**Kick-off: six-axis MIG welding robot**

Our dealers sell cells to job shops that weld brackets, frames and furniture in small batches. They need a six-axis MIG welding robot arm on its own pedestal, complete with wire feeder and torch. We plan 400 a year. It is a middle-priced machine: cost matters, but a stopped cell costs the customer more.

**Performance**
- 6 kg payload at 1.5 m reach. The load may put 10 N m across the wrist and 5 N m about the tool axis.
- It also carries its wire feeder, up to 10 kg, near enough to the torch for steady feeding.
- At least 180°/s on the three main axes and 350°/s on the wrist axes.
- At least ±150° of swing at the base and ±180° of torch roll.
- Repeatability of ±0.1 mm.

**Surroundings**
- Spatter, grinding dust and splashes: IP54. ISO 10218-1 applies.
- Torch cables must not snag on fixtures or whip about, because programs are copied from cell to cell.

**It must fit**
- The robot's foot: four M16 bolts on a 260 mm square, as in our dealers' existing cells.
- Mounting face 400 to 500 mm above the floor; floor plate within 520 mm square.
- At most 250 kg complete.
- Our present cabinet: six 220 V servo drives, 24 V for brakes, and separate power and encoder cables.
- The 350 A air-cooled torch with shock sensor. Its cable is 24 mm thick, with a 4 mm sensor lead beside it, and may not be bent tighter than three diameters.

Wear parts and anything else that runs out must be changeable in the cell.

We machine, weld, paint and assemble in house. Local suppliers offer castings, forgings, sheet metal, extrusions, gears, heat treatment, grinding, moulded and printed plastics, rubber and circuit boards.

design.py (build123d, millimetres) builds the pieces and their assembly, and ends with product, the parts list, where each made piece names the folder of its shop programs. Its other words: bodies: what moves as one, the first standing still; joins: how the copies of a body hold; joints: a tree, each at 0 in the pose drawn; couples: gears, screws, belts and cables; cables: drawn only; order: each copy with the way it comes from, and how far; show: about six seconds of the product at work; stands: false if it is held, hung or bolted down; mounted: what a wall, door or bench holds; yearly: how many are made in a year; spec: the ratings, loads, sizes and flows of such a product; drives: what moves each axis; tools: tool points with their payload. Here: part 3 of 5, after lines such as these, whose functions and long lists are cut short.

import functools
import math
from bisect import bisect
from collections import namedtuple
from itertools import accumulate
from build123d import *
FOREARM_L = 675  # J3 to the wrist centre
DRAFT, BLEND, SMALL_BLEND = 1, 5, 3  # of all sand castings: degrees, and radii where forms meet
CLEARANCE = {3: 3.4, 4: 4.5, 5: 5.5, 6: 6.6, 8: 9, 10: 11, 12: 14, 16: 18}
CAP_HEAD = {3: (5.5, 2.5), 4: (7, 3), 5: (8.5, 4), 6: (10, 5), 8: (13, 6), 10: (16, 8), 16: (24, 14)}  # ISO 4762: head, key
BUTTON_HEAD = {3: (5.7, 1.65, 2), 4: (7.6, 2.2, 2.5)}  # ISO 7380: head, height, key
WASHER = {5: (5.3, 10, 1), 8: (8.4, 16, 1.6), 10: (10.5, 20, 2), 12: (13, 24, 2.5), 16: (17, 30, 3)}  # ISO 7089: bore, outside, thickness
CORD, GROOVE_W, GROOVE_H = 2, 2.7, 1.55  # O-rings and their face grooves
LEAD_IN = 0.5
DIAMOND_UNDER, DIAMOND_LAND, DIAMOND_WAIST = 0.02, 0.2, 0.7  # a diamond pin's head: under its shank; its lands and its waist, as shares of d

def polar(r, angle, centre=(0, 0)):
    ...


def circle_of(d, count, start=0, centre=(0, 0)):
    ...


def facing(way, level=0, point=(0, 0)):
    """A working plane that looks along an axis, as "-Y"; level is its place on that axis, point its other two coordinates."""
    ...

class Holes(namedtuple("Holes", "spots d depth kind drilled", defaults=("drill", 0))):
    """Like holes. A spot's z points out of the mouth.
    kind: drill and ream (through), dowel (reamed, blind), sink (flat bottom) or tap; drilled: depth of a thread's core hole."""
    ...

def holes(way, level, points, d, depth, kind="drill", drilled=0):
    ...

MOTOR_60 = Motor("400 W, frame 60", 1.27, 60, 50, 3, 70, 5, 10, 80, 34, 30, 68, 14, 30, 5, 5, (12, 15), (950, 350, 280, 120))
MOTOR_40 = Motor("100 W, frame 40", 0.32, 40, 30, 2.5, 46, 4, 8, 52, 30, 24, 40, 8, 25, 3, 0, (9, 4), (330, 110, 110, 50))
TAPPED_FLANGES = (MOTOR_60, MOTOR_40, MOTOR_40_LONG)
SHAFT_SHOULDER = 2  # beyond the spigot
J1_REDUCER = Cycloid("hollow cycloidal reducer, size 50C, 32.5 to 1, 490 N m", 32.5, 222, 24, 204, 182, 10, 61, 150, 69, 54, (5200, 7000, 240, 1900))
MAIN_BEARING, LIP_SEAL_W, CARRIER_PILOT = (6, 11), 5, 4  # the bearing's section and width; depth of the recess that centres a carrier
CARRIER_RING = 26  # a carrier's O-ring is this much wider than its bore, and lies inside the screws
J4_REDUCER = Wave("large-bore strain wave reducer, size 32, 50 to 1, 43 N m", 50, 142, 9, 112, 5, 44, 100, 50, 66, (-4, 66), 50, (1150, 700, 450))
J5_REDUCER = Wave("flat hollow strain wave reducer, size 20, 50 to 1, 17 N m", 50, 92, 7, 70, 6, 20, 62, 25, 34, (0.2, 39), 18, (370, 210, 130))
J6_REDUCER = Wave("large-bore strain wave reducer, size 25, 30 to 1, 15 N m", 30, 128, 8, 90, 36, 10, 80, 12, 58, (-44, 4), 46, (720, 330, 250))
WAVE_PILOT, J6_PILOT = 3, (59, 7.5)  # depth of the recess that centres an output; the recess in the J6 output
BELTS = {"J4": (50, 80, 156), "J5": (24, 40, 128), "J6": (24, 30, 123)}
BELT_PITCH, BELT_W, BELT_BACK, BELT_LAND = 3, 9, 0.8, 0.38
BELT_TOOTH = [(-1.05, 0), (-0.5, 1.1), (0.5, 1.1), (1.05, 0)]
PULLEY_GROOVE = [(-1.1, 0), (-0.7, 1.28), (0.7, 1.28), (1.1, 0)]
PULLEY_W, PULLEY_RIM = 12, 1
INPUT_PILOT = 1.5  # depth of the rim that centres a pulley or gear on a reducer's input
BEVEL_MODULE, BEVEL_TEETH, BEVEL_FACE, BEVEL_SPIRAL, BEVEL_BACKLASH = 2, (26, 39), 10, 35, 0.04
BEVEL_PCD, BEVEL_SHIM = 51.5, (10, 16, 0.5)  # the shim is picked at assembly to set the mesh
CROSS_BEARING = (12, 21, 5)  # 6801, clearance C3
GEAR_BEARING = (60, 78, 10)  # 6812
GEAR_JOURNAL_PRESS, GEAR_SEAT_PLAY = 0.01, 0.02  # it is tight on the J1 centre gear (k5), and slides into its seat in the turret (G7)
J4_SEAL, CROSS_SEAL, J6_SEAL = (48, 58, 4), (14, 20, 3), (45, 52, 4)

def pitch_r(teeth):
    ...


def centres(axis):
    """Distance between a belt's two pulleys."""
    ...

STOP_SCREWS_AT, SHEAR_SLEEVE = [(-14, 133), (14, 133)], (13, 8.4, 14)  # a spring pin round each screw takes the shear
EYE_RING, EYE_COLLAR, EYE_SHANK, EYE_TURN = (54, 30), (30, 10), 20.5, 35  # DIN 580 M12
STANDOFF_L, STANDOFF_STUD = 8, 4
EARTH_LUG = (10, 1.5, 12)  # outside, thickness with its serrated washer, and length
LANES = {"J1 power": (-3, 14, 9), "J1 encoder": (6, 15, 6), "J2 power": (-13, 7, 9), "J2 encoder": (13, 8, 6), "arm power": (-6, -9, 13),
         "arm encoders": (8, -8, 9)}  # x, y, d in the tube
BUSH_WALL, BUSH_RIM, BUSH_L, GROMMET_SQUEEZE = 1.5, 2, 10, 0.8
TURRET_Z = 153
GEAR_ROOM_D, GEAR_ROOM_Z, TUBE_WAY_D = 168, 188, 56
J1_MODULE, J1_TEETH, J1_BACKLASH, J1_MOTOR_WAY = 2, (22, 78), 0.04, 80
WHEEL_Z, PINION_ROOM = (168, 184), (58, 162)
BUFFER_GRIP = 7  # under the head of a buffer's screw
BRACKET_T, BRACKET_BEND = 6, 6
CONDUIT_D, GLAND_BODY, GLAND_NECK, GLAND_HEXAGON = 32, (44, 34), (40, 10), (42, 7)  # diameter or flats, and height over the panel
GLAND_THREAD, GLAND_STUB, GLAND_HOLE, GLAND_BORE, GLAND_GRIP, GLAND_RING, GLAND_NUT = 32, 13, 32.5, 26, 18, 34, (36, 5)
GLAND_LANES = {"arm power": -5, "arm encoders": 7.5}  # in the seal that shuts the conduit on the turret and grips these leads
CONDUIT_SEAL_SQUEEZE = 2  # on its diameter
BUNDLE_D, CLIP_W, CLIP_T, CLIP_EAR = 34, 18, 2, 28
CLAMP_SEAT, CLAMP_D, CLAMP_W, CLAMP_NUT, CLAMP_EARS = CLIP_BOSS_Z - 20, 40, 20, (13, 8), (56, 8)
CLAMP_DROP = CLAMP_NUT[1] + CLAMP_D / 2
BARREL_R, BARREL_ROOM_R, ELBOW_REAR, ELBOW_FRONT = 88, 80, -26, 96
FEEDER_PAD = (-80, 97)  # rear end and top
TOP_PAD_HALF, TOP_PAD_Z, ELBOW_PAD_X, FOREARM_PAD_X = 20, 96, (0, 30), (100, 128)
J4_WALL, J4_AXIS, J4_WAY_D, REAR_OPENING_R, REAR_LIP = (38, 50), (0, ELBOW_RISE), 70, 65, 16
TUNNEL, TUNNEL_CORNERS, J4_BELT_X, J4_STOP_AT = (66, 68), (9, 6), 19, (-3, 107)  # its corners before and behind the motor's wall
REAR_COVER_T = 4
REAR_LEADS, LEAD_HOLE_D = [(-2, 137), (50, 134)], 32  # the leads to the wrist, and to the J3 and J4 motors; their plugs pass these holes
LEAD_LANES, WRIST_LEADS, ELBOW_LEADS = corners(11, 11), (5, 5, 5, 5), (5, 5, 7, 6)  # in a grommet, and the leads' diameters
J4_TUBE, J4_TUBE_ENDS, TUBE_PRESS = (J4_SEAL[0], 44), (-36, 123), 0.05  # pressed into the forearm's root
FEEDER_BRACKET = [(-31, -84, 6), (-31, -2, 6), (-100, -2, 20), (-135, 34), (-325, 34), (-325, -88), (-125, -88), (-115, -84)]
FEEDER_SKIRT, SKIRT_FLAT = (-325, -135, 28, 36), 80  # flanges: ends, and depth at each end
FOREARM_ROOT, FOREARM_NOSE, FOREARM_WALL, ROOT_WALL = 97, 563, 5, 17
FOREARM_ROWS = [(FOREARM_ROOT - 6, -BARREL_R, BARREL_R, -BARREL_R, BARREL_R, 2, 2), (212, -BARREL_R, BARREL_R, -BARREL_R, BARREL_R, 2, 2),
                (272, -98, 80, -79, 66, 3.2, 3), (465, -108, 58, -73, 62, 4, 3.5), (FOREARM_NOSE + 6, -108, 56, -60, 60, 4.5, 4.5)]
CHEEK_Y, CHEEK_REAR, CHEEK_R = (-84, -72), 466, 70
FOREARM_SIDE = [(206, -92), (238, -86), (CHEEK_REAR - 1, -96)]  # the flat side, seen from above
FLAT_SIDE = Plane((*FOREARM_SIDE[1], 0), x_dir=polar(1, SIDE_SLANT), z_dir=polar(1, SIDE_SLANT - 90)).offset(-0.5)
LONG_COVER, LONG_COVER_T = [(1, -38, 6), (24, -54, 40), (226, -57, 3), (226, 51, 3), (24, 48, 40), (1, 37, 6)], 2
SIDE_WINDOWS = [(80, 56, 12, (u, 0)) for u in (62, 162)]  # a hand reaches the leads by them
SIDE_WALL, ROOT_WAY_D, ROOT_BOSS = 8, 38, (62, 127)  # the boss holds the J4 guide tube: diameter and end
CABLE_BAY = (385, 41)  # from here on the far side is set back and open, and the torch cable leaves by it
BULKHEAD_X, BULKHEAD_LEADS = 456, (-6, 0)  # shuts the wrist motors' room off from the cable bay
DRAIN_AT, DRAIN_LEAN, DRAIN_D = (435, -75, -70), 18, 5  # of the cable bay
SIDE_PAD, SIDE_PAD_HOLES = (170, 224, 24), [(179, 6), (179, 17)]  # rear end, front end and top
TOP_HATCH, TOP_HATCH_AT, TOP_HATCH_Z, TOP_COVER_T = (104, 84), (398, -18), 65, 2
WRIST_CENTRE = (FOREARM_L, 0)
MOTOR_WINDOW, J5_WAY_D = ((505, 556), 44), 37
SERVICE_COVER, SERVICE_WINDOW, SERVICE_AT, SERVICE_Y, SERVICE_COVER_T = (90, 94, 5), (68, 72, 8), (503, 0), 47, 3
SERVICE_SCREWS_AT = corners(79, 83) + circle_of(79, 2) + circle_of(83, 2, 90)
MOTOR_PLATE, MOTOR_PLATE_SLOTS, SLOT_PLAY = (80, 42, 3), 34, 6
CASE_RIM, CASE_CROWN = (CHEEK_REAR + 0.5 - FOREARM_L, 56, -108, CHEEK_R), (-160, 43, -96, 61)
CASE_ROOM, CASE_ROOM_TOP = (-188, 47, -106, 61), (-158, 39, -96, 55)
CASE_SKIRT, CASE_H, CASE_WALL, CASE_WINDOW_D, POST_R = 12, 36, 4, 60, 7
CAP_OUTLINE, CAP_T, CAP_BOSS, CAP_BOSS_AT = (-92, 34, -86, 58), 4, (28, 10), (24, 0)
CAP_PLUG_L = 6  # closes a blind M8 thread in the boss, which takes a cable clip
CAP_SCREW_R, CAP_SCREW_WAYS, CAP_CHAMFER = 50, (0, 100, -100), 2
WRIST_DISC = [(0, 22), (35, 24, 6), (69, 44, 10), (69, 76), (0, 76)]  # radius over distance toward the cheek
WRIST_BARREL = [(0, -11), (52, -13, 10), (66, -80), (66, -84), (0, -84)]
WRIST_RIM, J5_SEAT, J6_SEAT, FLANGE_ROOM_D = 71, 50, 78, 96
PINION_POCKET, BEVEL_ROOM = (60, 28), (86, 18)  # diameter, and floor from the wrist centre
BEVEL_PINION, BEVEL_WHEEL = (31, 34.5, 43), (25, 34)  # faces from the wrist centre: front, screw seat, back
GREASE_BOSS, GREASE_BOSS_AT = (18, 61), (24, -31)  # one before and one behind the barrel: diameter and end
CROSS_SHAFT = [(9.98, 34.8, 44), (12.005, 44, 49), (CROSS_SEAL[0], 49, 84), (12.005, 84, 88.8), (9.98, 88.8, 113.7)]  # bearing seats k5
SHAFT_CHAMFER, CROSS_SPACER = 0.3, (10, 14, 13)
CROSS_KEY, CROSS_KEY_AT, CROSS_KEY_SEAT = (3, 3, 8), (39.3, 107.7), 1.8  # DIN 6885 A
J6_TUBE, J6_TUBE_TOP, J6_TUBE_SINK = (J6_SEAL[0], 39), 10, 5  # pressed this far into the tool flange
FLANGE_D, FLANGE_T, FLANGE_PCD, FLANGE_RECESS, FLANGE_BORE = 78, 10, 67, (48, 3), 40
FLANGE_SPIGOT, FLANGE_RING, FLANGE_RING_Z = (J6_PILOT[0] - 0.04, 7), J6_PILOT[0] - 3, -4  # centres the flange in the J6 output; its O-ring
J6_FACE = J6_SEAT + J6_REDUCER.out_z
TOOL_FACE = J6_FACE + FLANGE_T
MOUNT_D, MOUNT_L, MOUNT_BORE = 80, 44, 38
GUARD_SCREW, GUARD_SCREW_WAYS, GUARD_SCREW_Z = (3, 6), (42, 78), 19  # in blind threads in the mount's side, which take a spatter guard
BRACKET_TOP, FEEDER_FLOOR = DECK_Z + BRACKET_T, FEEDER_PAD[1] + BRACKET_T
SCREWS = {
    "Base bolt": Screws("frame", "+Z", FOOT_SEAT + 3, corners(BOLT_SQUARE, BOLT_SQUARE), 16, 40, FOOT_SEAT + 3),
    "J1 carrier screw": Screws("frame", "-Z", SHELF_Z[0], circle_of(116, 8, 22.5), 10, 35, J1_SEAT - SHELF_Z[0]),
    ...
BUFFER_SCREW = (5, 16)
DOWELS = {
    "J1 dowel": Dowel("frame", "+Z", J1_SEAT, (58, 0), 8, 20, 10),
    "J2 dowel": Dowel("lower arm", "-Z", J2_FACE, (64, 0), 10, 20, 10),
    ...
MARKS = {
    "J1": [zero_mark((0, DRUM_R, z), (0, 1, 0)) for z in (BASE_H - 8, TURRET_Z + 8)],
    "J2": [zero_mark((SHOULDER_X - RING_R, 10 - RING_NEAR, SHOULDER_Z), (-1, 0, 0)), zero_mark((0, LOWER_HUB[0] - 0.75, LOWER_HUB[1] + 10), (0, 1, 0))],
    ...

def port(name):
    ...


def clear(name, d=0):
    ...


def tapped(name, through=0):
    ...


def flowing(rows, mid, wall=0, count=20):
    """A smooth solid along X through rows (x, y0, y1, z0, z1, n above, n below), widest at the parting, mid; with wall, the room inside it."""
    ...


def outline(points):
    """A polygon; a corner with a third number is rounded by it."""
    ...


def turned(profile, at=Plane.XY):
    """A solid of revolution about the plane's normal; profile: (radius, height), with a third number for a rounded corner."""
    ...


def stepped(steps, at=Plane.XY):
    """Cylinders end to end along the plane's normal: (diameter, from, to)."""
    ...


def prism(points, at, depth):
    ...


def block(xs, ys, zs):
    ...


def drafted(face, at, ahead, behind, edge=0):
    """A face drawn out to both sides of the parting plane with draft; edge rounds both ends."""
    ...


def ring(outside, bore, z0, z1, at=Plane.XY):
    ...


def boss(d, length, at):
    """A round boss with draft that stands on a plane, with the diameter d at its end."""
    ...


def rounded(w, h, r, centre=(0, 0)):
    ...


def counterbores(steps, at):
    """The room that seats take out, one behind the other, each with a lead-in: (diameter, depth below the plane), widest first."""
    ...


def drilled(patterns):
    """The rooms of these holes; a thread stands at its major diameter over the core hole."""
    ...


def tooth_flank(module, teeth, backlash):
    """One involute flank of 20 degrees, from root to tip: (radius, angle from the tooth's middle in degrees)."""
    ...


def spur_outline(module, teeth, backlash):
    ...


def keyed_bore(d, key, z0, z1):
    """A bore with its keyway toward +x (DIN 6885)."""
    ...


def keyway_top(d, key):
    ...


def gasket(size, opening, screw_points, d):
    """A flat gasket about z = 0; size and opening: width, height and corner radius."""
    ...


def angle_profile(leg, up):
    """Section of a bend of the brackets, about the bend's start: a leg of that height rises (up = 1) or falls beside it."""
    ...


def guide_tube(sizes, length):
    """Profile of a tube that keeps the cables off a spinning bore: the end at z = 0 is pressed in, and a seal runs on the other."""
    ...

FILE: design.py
def make_feeder_bracket():
    rear, front, shallow, deep = FEEDER_SKIRT
    with BuildPart() as bracket:
        add(prism(FEEDER_BRACKET, Plane.XY.offset(FEEDER_PAD[1]), BRACKET_T))
        add(prism(angle_profile(deep, -1), facing("+X", rear, (FEEDER_BRACKET[4][1], FEEDER_PAD[1])), front - rear))
        add(prism(angle_profile(deep, -1), facing("-X", front, (FEEDER_BRACKET[5][1], FEEDER_PAD[1])), front - rear))
        add(prism([(rear, FEEDER_FLOOR - shallow), (rear, FEEDER_FLOOR - deep), (front - SKIRT_FLAT, FEEDER_FLOOR - deep)], facing("-Y", 100), 200),
            mode=Mode.SUBTRACT)
        add(drilled([clear("Feeder bracket screw"), clear("Feeder screw")]), mode=Mode.SUBTRACT)
    return bracket.part


# ================================================================ Forearm: aluminium, parted at z = 0
FOREARM_HOLES = {
    "J4": tapped("J4 housing screw"), "J5": clear("J5 output screw"), "motor plates": tapped("Motor plate screw"), "belt case": tapped("Belt case screw"),
    "cap": tapped("Cap screw", CHEEK_Y[1] - CHEEK_Y[0]), "top cover": tapped("Top cover screw"), "service cover": tapped("Service cover screw"),
    "long cover": tapped("Long cover screw", SIDE_WALL - LONG_COVER_T).placed_on(FLAT_SIDE),
    "pad": holes("+Z", TOP_PAD_Z, [(sum(FOREARM_PAD_X) / 2, y) for y in (-10, 10)], 5, 7, "tap"),
    "side pad": holes("-Y", FOREARM_SIDE[0][1], SIDE_PAD_HOLES, 4, 4, "tap"), "J5 dowel": DOWELS["J5 dowel"].seat("ream"),
    "drain": Holes([Pos(DRAIN_AT) * Rot(180 - DRAIN_LEAN, 0, 0) * Pos(0, 0, 2)], DRAIN_D, 2 * FOREARM_WALL),
    "J4 mark": MARKS["J4"][1], "J5 mark": MARKS["J5"][0],
}
J4_HOUSING_SEAT = [(J4_REDUCER.pilot, J4_REDUCER.pilot_l + 1), (J4_TUBE[0], J4_TUBE_ENDS[1] - FOREARM_ROOT), (J4_TUBE[1], ROOT_BOSS[1] - FOREARM_ROOT + 1)]
J5_OUTPUT_SEAT = [(J5_REDUCER.out, WAVE_PILOT), (J5_WAY_D, CHEEK_Y[1] - CHEEK_Y[0])]
LONG_COVER_SEAT = [(LONG_COVER[0][0] - 2, -BARREL_R), (LONG_COVER[2][0] + 3, -BARREL_R), (LONG_COVER[2][0] + 3, BARREL_R), (LONG_COVER[0][0] - 2, BARREL_R)]


def cheek_outline(rear, half, neck, r):
    """A strap that widens into a round nose about the origin."""
    angle = math.degrees(math.atan2(half, neck) - math.acos(r / math.hypot(neck, half)))
    with BuildSketch(mode=Mode.PRIVATE) as sketch:
        with BuildLine():
            Polyline(polar(r, angle), (neck, half), (rear, half), (rear, -half), (neck, -half), polar(r, -angle))
            ThreePointArc(polar(r, -angle), (r, 0), polar(r, angle))
        make_face()
        fillet(sketch.vertices().sort_by(Axis.X)[:2], 4)
    return sketch.sketch.face()


@functools.cache
def forearm_outside():
    """The outer form as cast: 3 mm of stock stand on the root, on both faces of the cheek and on the service cover's pad."""
    outer, inner = CHEEK_Y[0] - 3.5, CHEEK_Y[1] + 3.5
    plan = [(FOREARM_ROOT - 4, FOREARM_SIDE[0][1]), *FOREARM_SIDE, (CHEEK_REAR - 1, outer), (FOREARM_L + 2 * CHEEK_R, outer), (FOREARM_L + 2 * CHEEK_R, inner),
            (FOREARM_NOSE, inner), (FOREARM_NOSE, CABLE_BAY[1], 6), (*CABLE_BAY, 6), (CABLE_BAY[0], 2 * BARREL_R), (FOREARM_ROOT - 4, 2 * BARREL_R)]
    pad = [(SIDE_PAD[0], -BARREL_R / 2), (SIDE_PAD[0], FOREARM_SIDE[0][1] - 1, 3), (SIDE_PAD[1], FOREARM_SIDE[0][1] - 1), (SIDE_PAD[1], -BARREL_R / 2)]
    with BuildPart() as forearm:
        add(flowing(FOREARM_ROWS, 0, count=28))
        add(drafted(outline(rounded(TOP_HATCH[0] + 6, TOP_HATCH[1] + 6, 10, TOP_HATCH_AT)), Plane.XY, TOP_HATCH_Z, 1))
        fillet(forearm.edges(Select.NEW), SMALL_BLEND)
        add(drafted(outline(rounded(FOREARM_PAD_X[1] - FOREARM_PAD_X[0] + 3, 2 * TOP_PAD_HALF + 3, 4, (sum(FOREARM_PAD_X) / 2, 0))), Plane.XY, TOP_PAD_Z, 1))
        fillet(forearm.edges(Select.NEW), BLEND)
        add(drafted(outline(pad), Plane.XY, SIDE_PAD[2], 1))
        extrude(facing("-Y", CHEEK_Y[1] + 5, WRIST_CENTRE) * cheek_outline(*CASE_RIM), 25)
        add(drafted(outline(plan), Plane.XY, 2 * BARREL_R, 2 * BARREL_R), mode=Mode.INTERSECT)
        add(drafted(outline(rounded(SERVICE_COVER[0] + 2, 14, 0, (SERVICE_AT[0], SERVICE_Y - 3))), Plane.XY, *[SERVICE_COVER[1] / 2] * 2))
    return forearm.part


@functools.cache
def forearm_room():
    """The hollow: the cable bay, open at the root, on top and to both sides, and the motors' room, which opens into the belt case and under the
    service cover. The core also shapes the long cover's seat, which so has no draft."""
    ((x0, x1), half), rear, far = MOTOR_WINDOW, FOREARM_ROOT + ROOT_WALL, CABLE_BAY[1] - FOREARM_WALL
    bulkhead = (BULKHEAD_X, BULKHEAD_X + REAR_COVER_T)
    plan = [(rear, FOREARM_SIDE[0][1] + SIDE_WALL), *((x, y + SIDE_WALL) for x, y in FOREARM_SIDE[:2]), (BULKHEAD_X, FOREARM_SIDE[2][1] + SIDE_WALL, 5),
            (BULKHEAD_X, BARREL_R), (rear, BARREL_R)]
    motors = [(bulkhead[1], CHEEK_Y[1] + 2, 3), (x1, CHEEK_Y[1] + 2), (x1, far), (bulkhead[1], far, 3)]
    with BuildPart() as room:
        add(flowing(FOREARM_ROWS, 0, FOREARM_WALL, 28))
        add([prism(side, Plane.XY.offset(-BARREL_R), 2 * BARREL_R) for side in (plan, motors)], mode=Mode.INTERSECT)
        add(prism(rounded(TOP_HATCH[0] + 4, TOP_HATCH[1] + 4, 9, TOP_HATCH_AT), Plane.XY.offset(TOP_HATCH_Z - 13), 20), mode=Mode.SUBTRACT)
        add(prism(rounded(TOP_HATCH[0] - 22, TOP_HATCH[1] - 22, 8, TOP_HATCH_AT), Plane.XY, TOP_HATCH_Z + 2))
        add(stepped([(ROOT_BOSS[0], FOREARM_ROOT, ROOT_BOSS[1])], facing("+X")), mode=Mode.SUBTRACT)
        add(stepped([(ROOT_WAY_D, FOREARM_ROOT - 8, ROOT_BOSS[1] + 1)], facing("+X")))
        add(stepped([(LEAD_HOLE_D, bulkhead[0] - 1, bulkhead[1] + 1)], facing("+X", 0, BULKHEAD_LEADS)))
        add(prism(rounded(x1 - x0, 2 * half, 3, ((x0 + x1) / 2, 0)), facing("-Y", CHEEK_Y[1] + 6), 26))
        add(prism(rounded(*SERVICE_WINDOW, SERVICE_AT), facing("-Y", SERVICE_Y + 6), SERVICE_Y + 7 - far))
        add([prism(rounded(*window), FLAT_SIDE.offset(-SIDE_WALL - 1), SIDE_WALL) for window in SIDE_WINDOWS])
        add(prism(LONG_COVER_SEAT, FLAT_SIDE.offset(-LONG_COVER_T), 2 * LONG_COVER_T))
    return room.part


def make_forearm():
    with BuildPart() as forearm:
        add(forearm_outside())
        add(forearm_room(), mode=Mode.SUBTRACT)
        add(block((0, FOREARM_ROOT), (-2 * BARREL_R, 2 * BARREL_R), (-2 * BARREL_R, 2 * BARREL_R)), mode=Mode.SUBTRACT)
        add(block((CHEEK_REAR, FOREARM_L + 2 * CHEEK_R), (-2 * BARREL_R, CHEEK_Y[0]), (-BARREL_R, BARREL_R)), mode=Mode.SUBTRACT)
        add(block((FOREARM_NOSE + 2, FOREARM_L + 2 * CHEEK_R), (CHEEK_Y[1], 0), (-BARREL_R, BARREL_R)), mode=Mode.SUBTRACT)
        add(block((BULKHEAD_X, FOREARM_NOSE), (SERVICE_Y, BARREL_R), (-BARREL_R, BARREL_R)), mode=Mode.SUBTRACT)
        add(counterbores(J4_HOUSING_SEAT, facing("-X", FOREARM_ROOT)), mode=Mode.SUBTRACT)
        add(counterbores(J5_OUTPUT_SEAT, facing("+Y", CHEEK_Y[1], WRIST_CENTRE)), mode=Mode.SUBTRACT)
        add(drilled(FOREARM_HOLES.values()), mode=Mode.SUBTRACT)
    return forearm.part


def make_top_cover():
    with BuildPart() as cover:
        add(prism(rounded(*TOP_HATCH, 7, TOP_HATCH_AT), Plane.XY.offset(TOP_HATCH_Z), TOP_COVER_T))
        add(drilled([clear("Top cover screw")]), mode=Mode.SUBTRACT)
    return cover.part


def make_long_cover():
    with BuildPart() as cover:
        add(prism(LONG_COVER, Plane.XY.offset(-LONG_COVER_T), LONG_COVER_T))
        add(drilled([clear("Long cover screw")]), mode=Mode.SUBTRACT)
    return cover.part


def make_service_cover():
    with BuildPart() as cover:
        with BuildSketch():
            RectangleRounded(*SERVICE_COVER)
            with Locations(*SERVICE_SCREWS_AT):
                Circle(CLEARANCE[3] / 2, mode=Mode.SUBTRACT)
        extrude(amount=SERVICE_COVER_T)
    return cover.part


def make_service_gasket():
    return gasket(SERVICE_COVER, SERVICE_WINDOW, SERVICE_SCREWS_AT, 3)


def make_motor_plate():  # slides to tension the belt
    with BuildPart() as plate:
        with BuildSketch():
            RectangleRounded(MOTOR_PLATE[0] + SLOT_PLAY, MOTOR_PLATE[1], 2)
            Circle(MOTOR_40.spigot / 2 + 0.15, mode=Mode.SUBTRACT)
            with Locations(*circle_of(MOTOR_40.pcd, 2, 45)):
                Circle(CLEARANCE[4] / 2, mode=Mode.SUBTRACT)
            with Locations(*circle_of(2 * MOTOR_PLATE_SLOTS, 2)):
                SlotCenterToCenter(SLOT_PLAY, CLEARANCE[4], mode=Mode.SUBTRACT)
        extrude(amount=MOTOR_PLATE[2])
    return plate.part


CHEEK = facing("-Y", CHEEK_Y[0], WRIST_CENTRE)
CAP = CHEEK.offset(CASE_H)
CASE_HOLES = [h.seen_from(CHEEK)
              for h in (clear("Belt case screw"), SCREWS["Belt case screw"].sunk(12), clear("Cap screw"), tapped("Short cap screw", CASE_WALL))]
CAP_THREAD = holes("+Z", CAP_T + CAP_BOSS[1], [CAP_BOSS_AT], 8, CAP_PLUG_L + 2.5, "tap", CAP_PLUG_L + 4.5)
CAP_HOLES = [h.seen_from(CAP) for name in ("Cap screw", "Short cap screw")
             for h in (clear(name)._replace(depth=CAP_T - 2), SCREWS[name].sunk(2))] + [CAP_THREAD]


def grown(sizes, by):
    rear, half, neck, r = sizes
    return rear - by, half + by, neck, r + by


def lofted(levels):
    with BuildPart(mode=Mode.PRIVATE) as part:
        loft([Plane.XY.offset(z) * cheek_outline(*sizes) for z, sizes in levels], ruled=True)
    return part.part


def case_outside(stock=0):
    slope = math.tan(math.radians(1.5 * DRAFT))
    levels = [(0, CASE_RIM), (CASE_SKIRT, grown(CASE_RIM, -slope * CASE_SKIRT)), (CASE_H, CASE_CROWN)]
    return lofted([(-stock, grown(CASE_RIM, slope * stock))] * bool(stock) + levels + [(CASE_H + stock, grown(CASE_CROWN, -stock))] * bool(stock))


def case_room():
    with BuildPart(mode=Mode.PRIVATE) as room:
        add(lofted([(-4, CASE_ROOM), (CASE_SKIRT - CASE_WALL, grown(CASE_ROOM, -0.5)), (CASE_H - CASE_WALL, CASE_ROOM_TOP)]))
        post = prism([(CAP_SCREW_R - POST_R, -POST_R, POST_R - 1), (CHEEK_R, -POST_R), (CHEEK_R, POST_R), (CAP_SCREW_R - POST_R, POST_R, POST_R - 1)],
                     Plane.XY.offset(-5), CASE_H + 5)
        add([Rot(0, 0, angle) * post for angle in CAP_SCREW_WAYS], mode=Mode.SUBTRACT)
    return room.part


def make_belt_case():
    with BuildPart() as case:
        add(case_outside())
        add(case_room(), mode=Mode.SUBTRACT)
        Hole(CASE_WINDOW_D / 2)
        add(drilled(CASE_HOLES), mode=Mode.SUBTRACT)
    return case.part


def make_wrist_cap():
    with BuildPart() as cap:
        extrude(cheek_outline(*CAP_OUTLINE), CAP_T, dir=(0, 0, 1))
        with Locations((*CAP_BOSS_AT, CAP_T)):
            Cylinder(CAP_BOSS[0] / 2, CAP_BOSS[1], align=(Align.CENTER, Align.CENTER, Align.MIN))
        chamfer(cap.faces().sort_by(Axis.Z)[-1].edges(), CAP_CHAMFER)
        add(drilled(CAP_HOLES), mode=Mode.SUBTRACT)
    return cap.part


# ================================================================ Wrist body: aluminium, parted at x = 0
WRIST_HOLES = {"J5": tapped("J5 housing screw"), "J6": tapped("J6 housing screw"), "grease": port("Wrist grease plug"), "drain": port("Wrist drain plug"),
               "J5 mark": MARKS["J5"][1], "J6 mark": MARKS["J6"][0]}
J5_HOUSING_SEAT = [(FLANGE_ROOM_D, WRIST_RIM - J5_SEAT), (J5_REDUCER.pilot, WRIST_RIM - J5_SEAT + J5_REDUCER.pilot_l + 0.5)]
J6_HOUSING_SEAT = [(J6_REDUCER.pilot, J6_REDUCER.pilot_l + 0.5)]
J6_SEAL_SEAT = [(J6_SEAL[1], J6_SEAL[2] + 0.2), (J6_TUBE[0] + 2, 13)]
J6_WAY_D = J6_TUBE[0] - 4  # as cored


def wrist_outside():
    with BuildPart(mode=Mode.PRIVATE) as wrist:
        add(turned(WRIST_DISC, Plane.XZ))
        add(turned(WRIST_BARREL))
        fillet(wrist.edges(Select.NEW), BLEND)
        add([boss(*GREASE_BOSS, facing(way, 0, GREASE_BOSS_AT)) for way in ("+X", "-X")])
    return wrist.part


def wrist_room():
    """The cored hollow for the bevel gears."""
    with BuildPart(mode=Mode.PRIVATE) as room:
        add(stepped([(PINION_POCKET[0], PINION_POCKET[1], J5_SEAT + 3), (FLANGE_ROOM_D - 6, J5_SEAT + 3, WRIST_RIM + 8)], Plane.XZ))
        add(stepped([(BEVEL_ROOM[0], -J6_SEAT - 8, -BEVEL_ROOM[1]), (J6_WAY_D, -BEVEL_ROOM[1], 0)]))
    return room.part


def make_wrist_body():
    with BuildPart() as wrist:
        add(wrist_outside())
        add(block((-WRIST_RIM, WRIST_RIM), (-WRIST_RIM, WRIST_RIM), (-J6_SEAT, WRIST_RIM)), mode=Mode.INTERSECT)
        add(wrist_room(), mode=Mode.SUBTRACT)
        add(counterbores(J5_HOUSING_SEAT, facing("-Y", -WRIST_RIM)), mode=Mode.SUBTRACT)
        add(counterbores(J6_HOUSING_SEAT, facing("-Z", -J6_SEAT)), mode=Mode.SUBTRACT)
        add(counterbores(J6_SEAL_SEAT, facing("-Z", -BEVEL_ROOM[1])), mode=Mode.SUBTRACT)
        add(drilled(WRIST_HOLES.values()), mode=Mode.SUBTRACT)
    return wrist.part


CROSS_SHAFT_HOLES = [tapped(name).seen_from(Plane.XZ) for name in ("Bevel pinion screw", "Cross pulley screw")]
CROSS_KEY_FLOOR = 5 - CROSS_KEY_SEAT


def make_cross_shaft():  # carries the J6 drive through the J5 reducer; z runs from the wrist centre toward the cheek
    with BuildPart() as shaft:
        add(stepped(CROSS_SHAFT))
        ends = shaft.faces().filter_by(Axis.Z).sort_by(Axis.Z)
        chamfer([ends[k].outer_wire().edge() for k in (0, 2, -1)], SHAFT_CHAMFER)  # both tips, and the shoulder that goes through the seal
        with BuildSketch(Plane.YZ.offset(CROSS_KEY_FLOOR)):
            with Locations(*[(0, z) for z in CROSS_KEY_AT]):
                SlotOverall(CROSS_KEY[2], CROSS_KEY[0], rotation=90)
        extrude(amount=CROSS_KEY[1], mode=Mode.SUBTRACT)
        add(drilled(CROSS_SHAFT_HOLES), mode=Mode.SUBTRACT)
    return shaft.part


J6_TUBE_FOOT = J6_FACE + J6_TUBE_SINK
J6_GUIDE_TUBE = guide_tube(J6_TUBE, J6_TUBE_FOOT - J6_TUBE_TOP)


def make_j6_guide_tube():  # the inner wall of the bevel gears' grease room, hardened and ground for its seal
    with BuildPart() as tube:
        add(turned(J6_GUIDE_TUBE))
    return tube.part


FLANGE_AT, MOUNT_AT = facing("-Z", -J6_FACE), facing("-Z", -TOOL_FACE)
FLANGE_PIN, SENSOR_PIN = DOWELS["Flange pin"], DOWELS["Sensor pin"]
FLANGE_HOLES = [h.seen_from(FLANGE_AT) for h in (clear("Tool flange screw"), SCREWS["Tool flange screw"].sunk(4.5), tapped("Torch mount screw", FLANGE_T),
                                                 FLANGE_PIN.seat("ream")._replace(depth=FLANGE_T), MARKS["J6"][1])]
MOUNT_HOLES = [h.seen_from(MOUNT_AT) for h in (clear("Torch mount screw"), SCREWS["Torch mount screw"].sunk(10), tapped("Sensor screw"), SENSOR_PIN.seat(),
                                               FLANGE_PIN.slip())]
GUARD_THREADS = Holes([Rot(0, 0, way) * facing("+X", MOUNT_D / 2, (0, GUARD_SCREW_Z)).location for way in GUARD_SCREW_WAYS], GUARD_SCREW[0], GUARD_SCREW[1] + 1,
                      "tap", GUARD_SCREW[1] + 2)
TOOL_FLANGE = [(FLANGE_SPIGOT[0] / 2 - LEAD_IN, -FLANGE_SPIGOT[1]), (FLANGE_SPIGOT[0] / 2, LEAD_IN - FLANGE_SPIGOT[1]), (FLANGE_SPIGOT[0] / 2, 0),
               (FLANGE_D / 2, 0), (FLANGE_D / 2, FLANGE_T - LEAD_IN), (FLANGE_D / 2 - LEAD_IN, FLANGE_T), (FLANGE_RECESS[0] / 2 + LEAD_IN, FLANGE_T),
               (FLANGE_RECESS[0] / 2, FLANGE_T - LEAD_IN), (FLANGE_RECESS[0] / 2, FLANGE_T - FLANGE_RECESS[1]), (FLANGE_BORE / 2, FLANGE_T - FLANGE_RECESS[1]),
               (FLANGE_BORE / 2, J6_TUBE_SINK), (J6_TUBE[0] / 2, J6_TUBE_SINK), (J6_TUBE[0] / 2, LEAD_IN - FLANGE_SPIGOT[1]),
               (J6_TUBE[0] / 2 + LEAD_IN, -FLANGE_SPIGOT[1])]
FLANGE_GROOVE = (FLANGE_RING_Z - GROOVE_W / 2, FLANGE_RING_Z + GROOVE_W / 2)
SPIGOT_R, SPIGOT_L = FLANGE_RECESS[0] / 2 - 0.02, FLANGE_RECESS[1] - 0.5
TORCH_MOUNT = [(MOUNT_BORE / 2, -SPIGOT_L), (SPIGOT_R - LEAD_IN, -SPIGOT_L), (SPIGOT_R, LEAD_IN - SPIGOT_L), (SPIGOT_R, 0), (MOUNT_D / 2 - 2, 0),
               (MOUNT_D / 2, 2), (MOUNT_D / 2, MOUNT_L), (MOUNT_BORE / 2 + LEAD_IN, MOUNT_L), (MOUNT_BORE / 2, MOUNT_L - LEAD_IN)]


def make_tool_flange():
    with BuildPart() as flange:
        add(turned(TOOL_FLANGE))
        add(ring(J6_PILOT[0], FLANGE_RING, *FLANGE_GROOVE), mode=Mode.SUBTRACT)
        add(drilled(FLANGE_HOLES), mode=Mode.SUBTRACT)
    return flange.part


def make_torch_mount():  # insulates the torch from the robot: no screw or dowel reaches from one of its faces to the other
    with BuildPart() as mount:
        add(turned(TORCH_MOUNT))
        add(drilled([*MOUNT_HOLES, GUARD_THREADS]), mode=Mode.SUBTRACT)
    return mount.part


# ================================================================ Standard parts
def socket(key, top, depth):
    return prism(circle_of(key / math.cos(math.pi / 6), 6), Plane.XY.offset(top - depth), depth)


@functools.cache
def make_screw(standard, d, length):
    r, tip = d / 2, min(0.12 * d, 0.6)
    if standard == "ISO4762":
        (head, key), height = CAP_HEAD[d], d
        crown = [(head / 2, 0.9 * d), (head / 2 - 0.09 * d, d)]
    else:
        head, height, key = BUTTON_HEAD[d]
        crown = [(head / 2, 0.15 * height), (0.45 * head, 0.4 * height), (0.2 * head, height)]
    with BuildPart() as screw:
        add(turned([(0, -length), (r - tip, -length), (r, tip - length), (r, 0), (head / 2, 0), *crown, (0, height)]))
        add(socket(key, height, 0.55 * height), mode=Mode.SUBTRACT)
    return screw.part


@functools.cache
def make_set_screw(d, length):
    with BuildPart() as screw:
        add(turned([(0, -length), (d / 2 - 0.4, -length), (d / 2, 0.4 - length), (d / 2, 0), (0, 0)]))
        add(socket(d / 2, 0, 0.4 * length), mode=Mode.SUBTRACT)
    return screw.part


@functools.cache
def make_washer(bore, outside, thickness):
    with BuildPart() as washer:
        add(ring(outside, bore, 0, thickness))
    return washer.part


def make_nut(d=12, flats=18, height=10.8):
    with BuildPart() as nut:
        add(socket(flats, height, height))
        add(turned([(d / 2, 0), (flats / 2, 0), (0.58 * flats, 1), (0.58 * flats, height - 1), (flats / 2, height), (d / 2, height)]), mode=Mode.INTERSECT)
    return nut.part


def make_pin(d, length, end=0):
    with BuildPart() as pin:
        Cylinder(d / 2, length, align=(Align.CENTER, Align.CENTER, Align.MAX if end else Align.MIN))
        chamfer(pin.edges().filter_by(GeomType.CIRCLE), end or d / 10)
    return pin.part


def make_diamond_pin(d, length, out):  # its head is relieved along x
    land, waist = DIAMOND_LAND * d / 2, DIAMOND_WAIST * d / 2
    with BuildPart() as pin:
        add(stepped([(d, 0, length - out), (d - DIAMOND_UNDER, length - out, length)]))
        chamfer([pin.faces().sort_by(Axis.Z)[k].edge() for k in (0, -1)], d / 10)
        add([prism([(side * land, d / 2), (side * waist, 0), (side * land, -d / 2), (side * d, -d / 2), (side * d, d / 2)], Plane.XY.offset(length - out), out)
             for side in (1, -1)], mode=Mode.SUBTRACT)
    return pin.part


def make_shear_sleeve():
    outside, bore, length = SHEAR_SLEEVE
    with BuildPart() as sleeve:
        add(ring(outside, bore, 0, length))
        chamfer([face.outer_wire().edge() for face in sleeve.faces().filter_by(Axis.Z)], LEAD_IN)
        add(block((-0.5, 0.5), (0, outside), (0, length)), mode=Mode.SUBTRACT)
    return sleeve.part


@functools.cache
def make_buffer(sizes):  # on its steel base plate
    width, height, t = sizes
    with BuildPart() as buffer:
        add(prism(rounded(width, height, 2), Plane.XY, t))
        add(stepped([(CLEARANCE[BUFFER_SCREW[0]], 0, BUFFER_GRIP), (CAP_HEAD[BUFFER_SCREW[0]][0] + 0.5, BUFFER_GRIP, t)]), mode=Mode.SUBTRACT)
    return buffer.part


def make_earth_lug():
    outside, thickness, length = EARTH_LUG
    with BuildPart() as lug:
        with BuildSketch():
            Circle(outside / 2)
            Rectangle(outside / 2, length, align=(Align.CENTER, Align.MAX))
            Circle(WASHER[5][0] / 2, mode=Mode.SUBTRACT)
        extrude(amount=thickness)
    return lug.part


@functools.cache
def make_o_ring(bore):
    with BuildPart() as o_ring:
        Torus((bore + CORD) / 2, CORD / 2)
    return o_ring.part


def o_ring_groove(bore, z, up):
    return ring(bore + CORD + GROOVE_W, bore + CORD - GROOVE_W, z, z + up * GROOVE_H)


def bearing_split(sizes):
    return sizes[0] + 0.32 * (sizes[1] - sizes[0])


@functools.cache
def make_inner_ring(sizes):
    with BuildPart() as inner:
        add(ring(bearing_split(sizes), sizes[0], 0, sizes[2]))
    return inner.part


@functools.cache
def make_outer_ring(sizes):  # with the balls and shields
    with BuildPart() as outer:
        add(ring(sizes[1], bearing_split(sizes) + 0.1, 0, sizes[2]))
        add([ring(0.25 * sizes[0] + 0.75 * sizes[1], sizes[0], z, z + 0.3) for z in (0, sizes[2] - 0.3)], mode=Mode.SUBTRACT)
    return outer.part


def make_shaft_seal(sizes):  # air side on z = 0
    r, h, w = sizes[0] / 2, (sizes[1] - sizes[0]) / 2, sizes[2]
    case = [(0.93, 0), (1, 0.1), (1, 0.9), (0.93, 1), (0.76, 1), (0.72, 0.95), (0.72, 0.28)]
    lip = [(0.3, 0.28), (0.25, 0.42), (0.36, 0.6), (0.36, 0.88), (0.23, 0.95), (0, 0.72), (0.2, 0.28), (0.22, 0)]
    with BuildPart() as seal:
        add(turned([(r + a * h, b * w) for a, b in case] + [(r + a * w, b * w) for a, b in lip]))
    return seal.part


def make_key():
    with BuildPart() as key:
        with BuildSketch(Plane.YZ):
            SlotOverall(CROSS_KEY[2], CROSS_KEY[0], rotation=90)
        extrude(amount=CROSS_KEY[1])
    return key.part


def make_eye_bolt():
    with BuildPart() as eye:
        add(turned([(0, -EYE_SHANK), (5.4, -EYE_SHANK), (6, 0.6 - EYE_SHANK), (6, 0), (EYE_COLLAR[0] / 2, 0), (EYE_COLLAR[0] / 2, 4), (8, EYE_COLLAR[1]),
                    (0, EYE_COLLAR[1])]))
        with Locations((0, 0, EYE_RING[0] / 2 + 1)):
            Torus(sum(EYE_RING) / 4, (EYE_RING[0] - EYE_RING[1]) / 4, rotation=(90, 0, 0))
    return eye.part


def make_standoff():
    with BuildPart() as standoff:
        add(socket(5.5, STANDOFF_L, STANDOFF_L))
        add(stepped([(3, -STANDOFF_STUD, 0)]))
        add(stepped([(3, STANDOFF_L - 6, STANDOFF_L)]), mode=Mode.SUBTRACT)
    return standoff.part


def make_clip():  # origin under the screw's hole; the bundle runs along x, on the +y side
    r, outer = BUNDLE_D / 2 + 0.5, BUNDLE_D / 2 + 0.5 + CLIP_T
    with BuildPart() as clip:
        with BuildSketch(Plane.YZ):
            with Locations((CLIP_EAR / 2 - 4, CLIP_T)):
                Rectangle(CLIP_EAR + 8, 2 * CLIP_T)
            with Locations((CLIP_EAR, outer)):
                Circle(outer)
                Circle(r, mode=Mode.SUBTRACT)
        extrude(amount=CLIP_W / 2, both=True)
        add(stepped([(CLEARANCE[6], 0, 2 * CLIP_T)]), mode=Mode.SUBTRACT)
    return clip.part


CLAMP_THREAD = holes("+Z", 0, [(0, 0)], 6, CLAMP_NUT[1], "tap", CLAMP_NUT[1])


def make_conduit_clamp():  # closed on the conduit, which runs along x; origin on its nut's face; its lining and two screws stay undrawn
    with BuildPart() as clamp:
        with BuildSketch(Plane.YZ):
            with Locations((0, -CLAMP_DROP)):
                Circle(CLAMP_D / 2)
                Rectangle(*CLAMP_EARS)
                Circle(CONDUIT_D / 2, mode=Mode.SUBTRACT)
        extrude(amount=CLAMP_W / 2, both=True)
        add(socket(CLAMP_NUT[0], 0, CLAMP_NUT[1] + 2))
        add(drilled([CLAMP_THREAD]), mode=Mode.SUBTRACT)
    return clamp.part

def make_gland():  # its body swivels, so that the conduit's twist doesn't reach the thread; drawn as one piece
    (d, length), (flats, height) = GLAND_BODY, GLAND_HEXAGON
    with BuildPart() as gland:
        add(turned([(0, -GLAND_STUB), (GLAND_THREAD / 2, -GLAND_STUB), (GLAND_THREAD / 2, 0), (GLAND_NECK[0] / 2, 0), (GLAND_NECK[0] / 2, GLAND_NECK[1]),
                    (d / 2, GLAND_NECK[1]), (d / 2, length, 4), (0, length)]))
        add(socket(flats, height, height))
        add(stepped([(GLAND_BORE, -GLAND_STUB, length - GLAND_GRIP), (CONDUIT_D, length - GLAND_GRIP, length)]), mode=Mode.SUBTRACT)
        add(o_ring_groove(GLAND_RING, 0, 1), mode=Mode.SUBTRACT)
    return gland.part


def make_conduit_seal():  # split; origin at the end of the gland's thread
    with BuildPart() as seal:
        add(stepped([(GLAND_BORE + 4, -BUSH_RIM, 0), (GLAND_BORE + CONDUIT_SEAL_SQUEEZE, 0, 2 * BUSH_L)]))
        for name, x in GLAND_LANES.items():
            with Locations((x, 0)):
                Hole(LANES[name][2] / 2)
    return seal.part


def make_grommet(leads):  # split, with a hole that seals on each lead
    with BuildPart() as grommet:
        add(stepped([(LEAD_HOLE_D + 3, -1.5, 0), (LEAD_HOLE_D, 0, REAR_COVER_T), (LEAD_HOLE_D + 3, REAR_COVER_T, REAR_COVER_T + 1.5)]))
        for point, d in zip(LEAD_LANES, leads):
            with Locations(point):
                Hole(d / 2)
    return grommet.part


# ================================================================ Servo motors
def motor_holes(m):
    points = circle_of(m.pcd, 4, 45)
    return holes("+Z", 0, points, m.screw, m.flange, "tap", m.flange) if m in TAPPED_FLANGES else holes("+Z", 0, points, CLEARANCE[m.screw], m.flange)


def motor_section(m):
    """The body's square, with its corners relieved for the flange's screws."""
    a, b = m.frame / 2, m.pcd / 2 / math.sqrt(2) - CAP_HEAD[m.screw][0] / 2 - 1
    quarter = [(a, -b, 2), (a, b, 2), (b, b, 2)]
    return [(*turn(x, y), r) for turn in (lambda x, y: (x, y), lambda x, y: (-y, x), lambda x, y: (-x, -y), lambda x, y: (y, -x)) for x, y, r in quarter]


def plug_places(m):
    """Power and encoder plug: where each stands on the motor, looking outward."""
    widths = (m.cap_w if m is MOTOR_60 else m.frame, m.cap_w)
    return [Rot(0, 0, 180 if m.frame == 40 else -90) * facing("+X", width / 2, (0, z)).location
            for width, z in zip(widths, (-m.stator - m.brake / 2, -m.stator - m.brake - m.cap / 2))]


def plug_mouth(m, which):
    """Where the cable leaves a plug; all but the smallest are angled."""
    d, length = m.plug
    return plug_places(m)[which] * (Pos(0, 0, length) if m.frame == 40 else facing("-X", -1.2 * d, (0, length - d / 2)).location)


def plug(m, which):
    d, length = m.plug
    body = plug_places(m)[which] * stepped([(d, -1, 0.25 * length), (0.8 * d, 0.25 * length, 0.35 * length), (d, 0.35 * length, length)])
    return body if m.frame == 40 else body + plug_mouth(m, which) * stepped([(0.7 * d, -1.2 * d, -0.4 * d), (0.85 * d, -0.4 * d, 0)])


def shoulder_z(m):
    return m.spigot_h + SHAFT_SHOULDER


def rotor_steps(m, play=0):
    return [(m.shaft + 3 + 2 * play, -m.stator - m.brake - 6 - play, -0.9 * m.stator - play),
            (0.45 * m.frame + 2 * play, -0.9 * m.stator - play, -0.2 * m.stator + play), (m.shaft + 3 + 2 * play, -0.2 * m.stator + play, shoulder_z(m))]


@functools.cache
def make_motor_stator(m):
    with BuildPart() as stator:
        add(prism(rounded(m.frame, m.frame, 0.09 * m.frame), facing("-Z"), m.flange))
        add(prism(motor_section(m), facing("-Z"), m.stator))
        add(turned([(0, 0), (m.spigot / 2 - 0.02, 0), (m.spigot / 2 - 0.02, m.spigot_h - LEAD_IN), (m.spigot / 2 - LEAD_IN, m.spigot_h), (0, m.spigot_h)]))
        add(stepped(rotor_steps(m, 0.08)), mode=Mode.SUBTRACT)
        add(drilled([motor_holes(m)]), mode=Mode.SUBTRACT)
        if m not in TAPPED_FLANGES:
            add(o_ring_groove(m.spigot + 3, 0, -1), mode=Mode.SUBTRACT)
    return stator.part


@functools.cache
def make_motor_rotor(m):  # with its bearings' inner rings and its key
    with BuildPart() as rotor:
        add(stepped(rotor_steps(m) + [(m.shaft, shoulder_z(m), m.shaft_l)]))
        add(block((0, keyway_top(m.shaft, m.key) - 0.2), (-m.key / 2, m.key / 2), (shoulder_z(m) + 2, m.shaft_l - 2)))
        add(drilled(shaft_thread(m)), mode=Mode.SUBTRACT)
    return rotor.part


def shaft_thread(m):
    return [holes("+Z", m.shaft_l, [(0, 0)], m.end_screw, 3 * m.end_screw, "tap")] if m.end_screw else []


@functools.cache
def make_motor_brake(m):
    with BuildPart() as brake:
        add(prism(rounded(m.cap_w, m.cap_w, 10) if m is MOTOR_60 else motor_section(m), facing("-Z", -m.stator), m.brake))
        add(plug(m, 0))
        add(stepped(rotor_steps(m, 0.08)), mode=Mode.SUBTRACT)
    return brake.part


@functools.cache
def make_motor_encoder(m):
    with BuildPart() as encoder:
        add(prism(rounded(m.cap_w, m.cap_w, 0.15 * m.cap_w), facing("-Z", -m.stator - m.brake), m.cap))
        fillet(encoder.faces().sort_by(Axis.Z)[0].edges(), 0.08 * m.cap_w)
        add(plug(m, 1))
        add(stepped(rotor_steps(m, 0.08)), mode=Mode.SUBTRACT)
    return encoder.part


# ================================================================ Cycloidal reducers: discs, pins and cranks stay undrawn
def bearing_levels(c):
    return [1 - c.pilot_l, c.body_l - LIP_SEAL_W - MAIN_BEARING[1]]


def make_cycloid_case(c, pattern):
    bore, r = c.out / 2 + MAIN_BEARING[0], c.pilot / 2 - 0.02
    with BuildPart() as case:
        add(turned([(bore, -c.pilot_l), (r - 1, -c.pilot_l), (r, 1 - c.pilot_l), (r, 0), (c.od / 2, 0), (c.od / 2, c.flange - 1), (c.od / 2 - 1, c.flange),
                    (r - 1, c.flange), (r - 1, c.body_l), (bore, c.body_l)]))
        add(o_ring_groove(c.pilot + 3, 0, 1), mode=Mode.SUBTRACT)
        add(drilled([pattern]), mode=Mode.SUBTRACT)
    return case.part


def make_cycloid_carrier(c, *patterns):
    low, high = bearing_levels(c)
    r, discs = c.out / 2 - 0.02, c.out / 2 + MAIN_BEARING[0] - 0.2
    with BuildPart() as carrier:
        add(turned([(c.bore / 2, low - 0.5), (r, low - 0.5), (r, low + MAIN_BEARING[1] + 0.05), (discs, low + MAIN_BEARING[1] + 0.05), (discs, high - 0.05),
                    (r, high - 0.05), (r, c.out_z - LEAD_IN), (r - LEAD_IN, c.out_z), (c.bore / 2, c.out_z)]))
        add(o_ring_groove(c.bore + CARRIER_RING, c.out_z, -1), mode=Mode.SUBTRACT)
        if c is J1_REDUCER:
            add(stepped([(CENTRE_HUB[0] + 0.2, low - 1, TURRET_Z - CENTRE_HUB[1] + 0.1)]), mode=Mode.SUBTRACT)
        add(drilled(patterns), mode=Mode.SUBTRACT)
    return carrier.part


@functools.cache
def make_main_bearing(c):  # angular contact
    with BuildPart() as bearing:
        add(ring(c.out + 2 * MAIN_BEARING[0], c.out + 0.06, 0, MAIN_BEARING[1]))
    return bearing.part


def make_lip_seal(c):
    r, bore = c.out / 2, c.out / 2 + MAIN_BEARING[0]
    with BuildPart() as seal:
        add(turned([(bore, 0), (bore, LIP_SEAL_W), (r + 1, LIP_SEAL_W), (r, 1.5), (r + 1.5, 0.5), (r + 2.5, 3.5), (bore - 1.5, 3.5), (bore - 1.5, 0)]))
    return seal.part


CENTRE_HUB = (70, 135)  # diameter and lower end, inside the carrier


def make_centre_gear():  # z as in the turret
    with BuildPart() as gear:
        extrude(Plane.XY.offset(WHEEL_Z[0]) * spur_outline(J1_MODULE, J1_TEETH[1], J1_BACKLASH), WHEEL_Z[1] - WHEEL_Z[0], dir=(0, 0, 1))
        add(stepped([(CENTRE_HUB[0], CENTRE_HUB[1], WHEEL_Z[0]), (GEAR_BEARING[0] + 4, WHEEL_Z[0], GEAR_ROOM_Z),
                     (GEAR_BEARING[0] + GEAR_JOURNAL_PRESS, GEAR_ROOM_Z, GEAR_ROOM_Z + GEAR_BEARING[2] - 0.5)]))
        chamfer(gear.edges().group_by(Axis.Z)[-1], LEAD_IN)
        Hole(J1_REDUCER.bore / 2)
    return gear.part


def make_input_gear(c, m, length, seat):  # z as in the motor; seat: where its end screw bears
    start = shoulder_z(m)
    with BuildPart() as gear:
        add(stepped([(c.bore - 2, start, length - 12)]))
        extrude(Plane.XY.offset(length - 12) * spur_outline(1.5, (c.bore - 2) * 2 // 3 - 2, 0.1), 12, dir=(0, 0, 1))
        add(keyed_bore(m.shaft, m.key, start, m.shaft_l), mode=Mode.SUBTRACT)
        add(stepped([(CLEARANCE[m.end_screw], m.shaft_l, seat), (CAP_HEAD[m.end_screw][0] + 1, seat, length + 1)]), mode=Mode.SUBTRACT)
    return gear.part


# ================================================================ Strain wave reducers: the teeth stay undrawn
# The cross shaft is located by its bearing in the J5 input; the one in the J5 housing floats in its bore.
CROSS_SEAT, CROSS_FLOATING = CROSS_BEARING[1] - 0.005, CROSS_BEARING[1] + 0.01


def wave_levels(w):
    """The wave generator's room: from the housing's end wall to the output's ring."""
    return (0 if w.pilot_l < 10 else 6 - w.pilot_l), w.out_z - 14


def make_wave_housing(w, pattern):
    (low, high), r, bore = wave_levels(w), w.pilot / 2 - 0.02, w.out / 2 + 0.05
    way = CROSS_FLOATING / 2 if w is J5_REDUCER else w.shaft / 2 + 0.08
    with BuildPart() as housing:
        add(turned([(way, low), (way, -w.pilot_l), (r - LEAD_IN, -w.pilot_l), (r, LEAD_IN - w.pilot_l), (r, 0), (w.od / 2, 0), (w.od / 2, w.flange),
                    (r + 1, w.flange), (r + 1, w.body_l), (bore, w.body_l), (bore, high + 7.1), (bore + 3, high + 4), (bore, high + 0.9), (bore, low)]))
        add(drilled([pattern]), mode=Mode.SUBTRACT)
    return housing.part


def make_wave_output(w, *patterns):  # the flexspline, on the inner ring of the crossed roller bearing
    (low, high), r, bore = wave_levels(w), w.out / 2 - 0.02, w.shaft / 2 + 0.08
    with BuildPart() as output:
        add(turned([(r - 1, low + 0.2), (r, low + 0.2), (r, high + 1), (r + 3, high + 4), (r, high + 7), (r, w.out_z - LEAD_IN), (r - LEAD_IN, w.out_z),
                    (bore, w.out_z), (bore, high + 4.2), (bore + 1.2, high + 3), (bore, high + 1.8), (bore, high), (r - 1, high)]))
        if w is J6_REDUCER:
            add(counterbores([J6_PILOT], Plane.XY.offset(w.out_z)), mode=Mode.SUBTRACT)
        add(drilled(patterns), mode=Mode.SUBTRACT)
    return output.part


def make_wave_input(w, pattern):  # the wave generator on its hollow shaft
    (low, high), cam, r = wave_levels(w), w.out / 2 - 1.1, w.shaft / 2
    with BuildPart() as shaft:
        add(ring(w.shaft, w.bore, *w.ends))
        add(turned([(r - 1, low + 0.06), (cam, low + 0.06), (cam, low + 7), (r + 3, low + 7), (r + 3, high - 0.06), (r - 1, high - 0.06)]))
        add(turned([(r - 1, high + 0.8), (r + 1.2, high + 3), (r - 1, high + 5.2)]))  # its bearing
        if w is J5_REDUCER:
            add(stepped([(CROSS_SEAT, w.ends[1] - CROSS_BEARING[2], w.ends[1])]), mode=Mode.SUBTRACT)
            add(stepped([(CROSS_SEAL[1], w.ends[0], w.ends[0] + CROSS_SEAL[2])]), mode=Mode.SUBTRACT)
        add(drilled([pattern]), mode=Mode.SUBTRACT)
    return shaft.part


# ================================================================ Belts, pulleys and bevel gears
def belt_run(axis):
    """Slant and length of the straight runs."""
    small, large = (pitch_r(n) for n in BELTS[axis][:2])
    slant = math.asin((small - large) / centres(axis))
    return slant, centres(axis) * math.cos(slant)


def along_belt(axis, s, h):
    """The point s along the loop, clockwise from the top of the motor's pulley, and h outside the pitch line."""
    (a, run), c, (r1, r2) = belt_run(axis), centres(axis), (pitch_r(n) for n in BELTS[axis][:2])
    wrap = r2 * (math.pi - 2 * a)
    if s < run:
        return (r1 + h) * math.sin(a) + s * math.cos(a), (r1 + h) * math.cos(a) - s * math.sin(a)
    if s < run + wrap:
        return polar(r2 + h, math.degrees(math.pi / 2 - a - (s - run) / r2), (c, 0))
    if s < 2 * run + wrap:
        return c + (r2 + h) * math.sin(a) - (s - run - wrap) * math.cos(a), -(r2 + h) * math.cos(a) - (s - run - wrap) * math.sin(a)
    return polar(r1 + h, math.degrees(a - math.pi / 2 - (s - 2 * run - wrap) / r1))


def pulley_turns(axis):
    """Angles at which the grooves of both pulleys meet the belt's teeth."""
    (a, run), (small, large, _) = belt_run(axis), BELTS[axis]
    top = 90 - math.degrees(a)
    return top + 180 / small, top - 360 / large * ((0.5 - run / BELT_PITCH) % 1)


def make_belt(axis):  # the motor's pulley at the origin, the driven one along +x
    run, (r1, r2) = belt_run(axis)[1], (pitch_r(n) + BELT_BACK for n in BELTS[axis][:2])
    top1, top2 = along_belt(axis, 0, BELT_BACK), along_belt(axis, run, BELT_BACK)
    teeth = [along_belt(axis, (k + 0.5) * BELT_PITCH + u, -BELT_LAND - depth) for k in range(BELTS[axis][2]) for u, depth in BELT_TOOTH]
    with BuildPart() as belt:
        with BuildLine() as back:
            Line(top1, top2)
            ThreePointArc(top2, (centres(axis) + r2, 0), (top2[0], -top2[1]))
            Line((top2[0], -top2[1]), (top1[0], -top1[1]))
            ThreePointArc((top1[0], -top1[1]), (-r1, 0), top1)
        extrude(Plane.XY.offset((PULLEY_W - BELT_W) / 2) * Face(back.wire(), [Wire.make_polygon(teeth)]), BELT_W, dir=(0, 0, 1))
    return belt.part


def toothed(teeth, flanged=False):
    """A pulley's toothed ring, from z = 0."""
    r = pitch_r(teeth) - BELT_LAND - 0.02
    rim = [polar(r - depth, k * 360 / teeth + math.degrees(u / r)) for k in range(teeth) for u, depth in PULLEY_GROOVE]
    with BuildPart(mode=Mode.PRIVATE) as pulley:
        add(prism(rim, Plane.XY, PULLEY_W))
        if flanged:
            add([stepped([(2 * r + 4, z, z + PULLEY_RIM)]) for z in (0, PULLEY_W - PULLEY_RIM)])
    return pulley.part


J4_PULLEY_HUB, WRIST_PULLEY_HUB = (26, J4_WALL[1] - shoulder_z(MOTOR_60) - J4_BELT_X), (17, 20)  # diameter and end
WRIST_PULLEY_SCREW = holes("+Y", WRIST_PULLEY_HUB[0] / 2, [(0, 16)], 3, 5, "tap", 5)


def centring_rim(w, face, up):
    return ring(w.shaft + 4, w.shaft + 0.02, face, face + up * INPUT_PILOT)


def make_j4_motor_pulley():
    with BuildPart() as pulley:
        add(toothed(BELTS["J4"][0], True))
        add(stepped([(J4_PULLEY_HUB[0], PULLEY_W, J4_PULLEY_HUB[1])]))
        add(keyed_bore(MOTOR_60.shaft, MOTOR_60.key, 0, J4_PULLEY_HUB[1]), mode=Mode.SUBTRACT)
    return pulley.part


def make_j4_pulley():
    with BuildPart() as pulley:
        add(toothed(BELTS["J4"][1]))
        add(centring_rim(J4_REDUCER, PULLEY_W, 1))
        Hole(J4_REDUCER.bore / 2)
        add(drilled([holes("-Z", 0, circle_of(58, 4, 45), CLEARANCE[4], PULLEY_W)]), mode=Mode.SUBTRACT)
    return pulley.part


def make_wrist_motor_pulley():
    with BuildPart() as pulley:
        add(toothed(BELTS["J5"][0], True))
        add(stepped([(WRIST_PULLEY_HUB[0], PULLEY_W, WRIST_PULLEY_HUB[1])]))
        add(keyed_bore(MOTOR_40.shaft, MOTOR_40.key, 0, WRIST_PULLEY_HUB[1]), mode=Mode.SUBTRACT)
        add(drilled([WRIST_PULLEY_SCREW]), mode=Mode.SUBTRACT)
    return pulley.part


def make_j5_pulley():
    points = circle_of(27, 4, 45)
    with BuildPart() as pulley:
        add(toothed(BELTS["J5"][1]))
        add(centring_rim(J5_REDUCER, 0, -1))
        add(stepped([(19, 0, 1), (CROSS_SPACER[1] + 1, 1, PULLEY_W)]), mode=Mode.SUBTRACT)
        add(drilled([holes("+Z", PULLEY_W, points, CLEARANCE[3], PULLEY_W), holes("+Z", PULLEY_W, points, 5.8, 4)]), mode=Mode.SUBTRACT)
    return pulley.part


def make_cross_pulley():
    with BuildPart() as pulley:
        add(toothed(BELTS["J6"][1]))
        add(keyed_bore(10, CROSS_KEY[0], 0, PULLEY_W), mode=Mode.SUBTRACT)
    return pulley.part


def bevel_gear(teeth, mate, front, back, hand):
    """Spiral bevel teeth on their root cone; the cone's apex lies at the origin, the gear along +z."""
    cone_angle, reach = math.atan2(teeth, mate), BEVEL_MODULE * math.hypot(teeth, mate) / 2
    virtual, small = teeth / math.cos(cone_angle), 1 - BEVEL_FACE / reach
    pitch, involute = BEVEL_MODULE * virtual / 2, tooth_flank(BEVEL_MODULE, virtual, BEVEL_BACKLASH)

    def heel(h, side=0):
        return Vector(reach * math.sin(cone_angle) + h * math.cos(cone_angle), side, reach * math.cos(cone_angle) - h * math.sin(cone_angle))

    side = [(r * math.cos(math.radians(a)) - pitch, r * math.sin(math.radians(a))) for r, a in involute]
    side[0] = (side[0][0] - 0.6, side[0][1])
    profile = [heel(h, w) for h, w in side] + [heel(h, -w) for h, w in side[::-1]]
    twist = hand * math.degrees(math.tan(math.radians(BEVEL_SPIRAL)) / math.sin(cone_angle))
    sizes = [small + 0.002 + (0.996 - small) * k / 3 for k in range(4)]
    tooth = Solid.make_loft([Rot(0, 0, twist * math.log(k)) * Wire.make_polygon([p * k for p in profile]) for k in sizes])
    root, under = heel(-1.25 * BEVEL_MODULE), heel(-2.4 * BEVEL_MODULE)
    with BuildPart(mode=Mode.PRIVATE) as gear:
        add(turned([(0, front), (under.X * small, front), (root.X * small, root.Z * small), (root.X, root.Z), (under.X, under.Z), (under.X, back), (0, back)]))
        add([Rot(0, 0, k * 360 / teeth) * tooth for k in range(teeth)])
    return gear.part


def make_bevel_pinion():
    front, seat, back = BEVEL_PINION
    with BuildPart() as pinion:
        add(bevel_gear(*BEVEL_TEETH, front + 2, back, 1))
        add(stepped([(BEVEL_SHIM[1], back, CROSS_SHAFT[0][2] - BEVEL_SHIM[2])]))
        add(stepped([(14, front, seat)]), mode=Mode.SUBTRACT)
        add(keyed_bore(10, CROSS_KEY[0], seat, CROSS_SHAFT[0][2]), mode=Mode.SUBTRACT)
    return pinion.part


def make_bevel_gear():
    with BuildPart() as gear:
        add(bevel_gear(*BEVEL_TEETH[::-1], *BEVEL_WHEEL, -1))
        add(centring_rim(J6_REDUCER, BEVEL_WHEEL[1], 1))
        Hole(J6_REDUCER.bore / 2)
        add(drilled([holes("+Z", BEVEL_WHEEL[1], circle_of(BEVEL_PCD, 6), CLEARANCE[3], BEVEL_WHEEL[1])]), mode=Mode.SUBTRACT)
    return gear.part
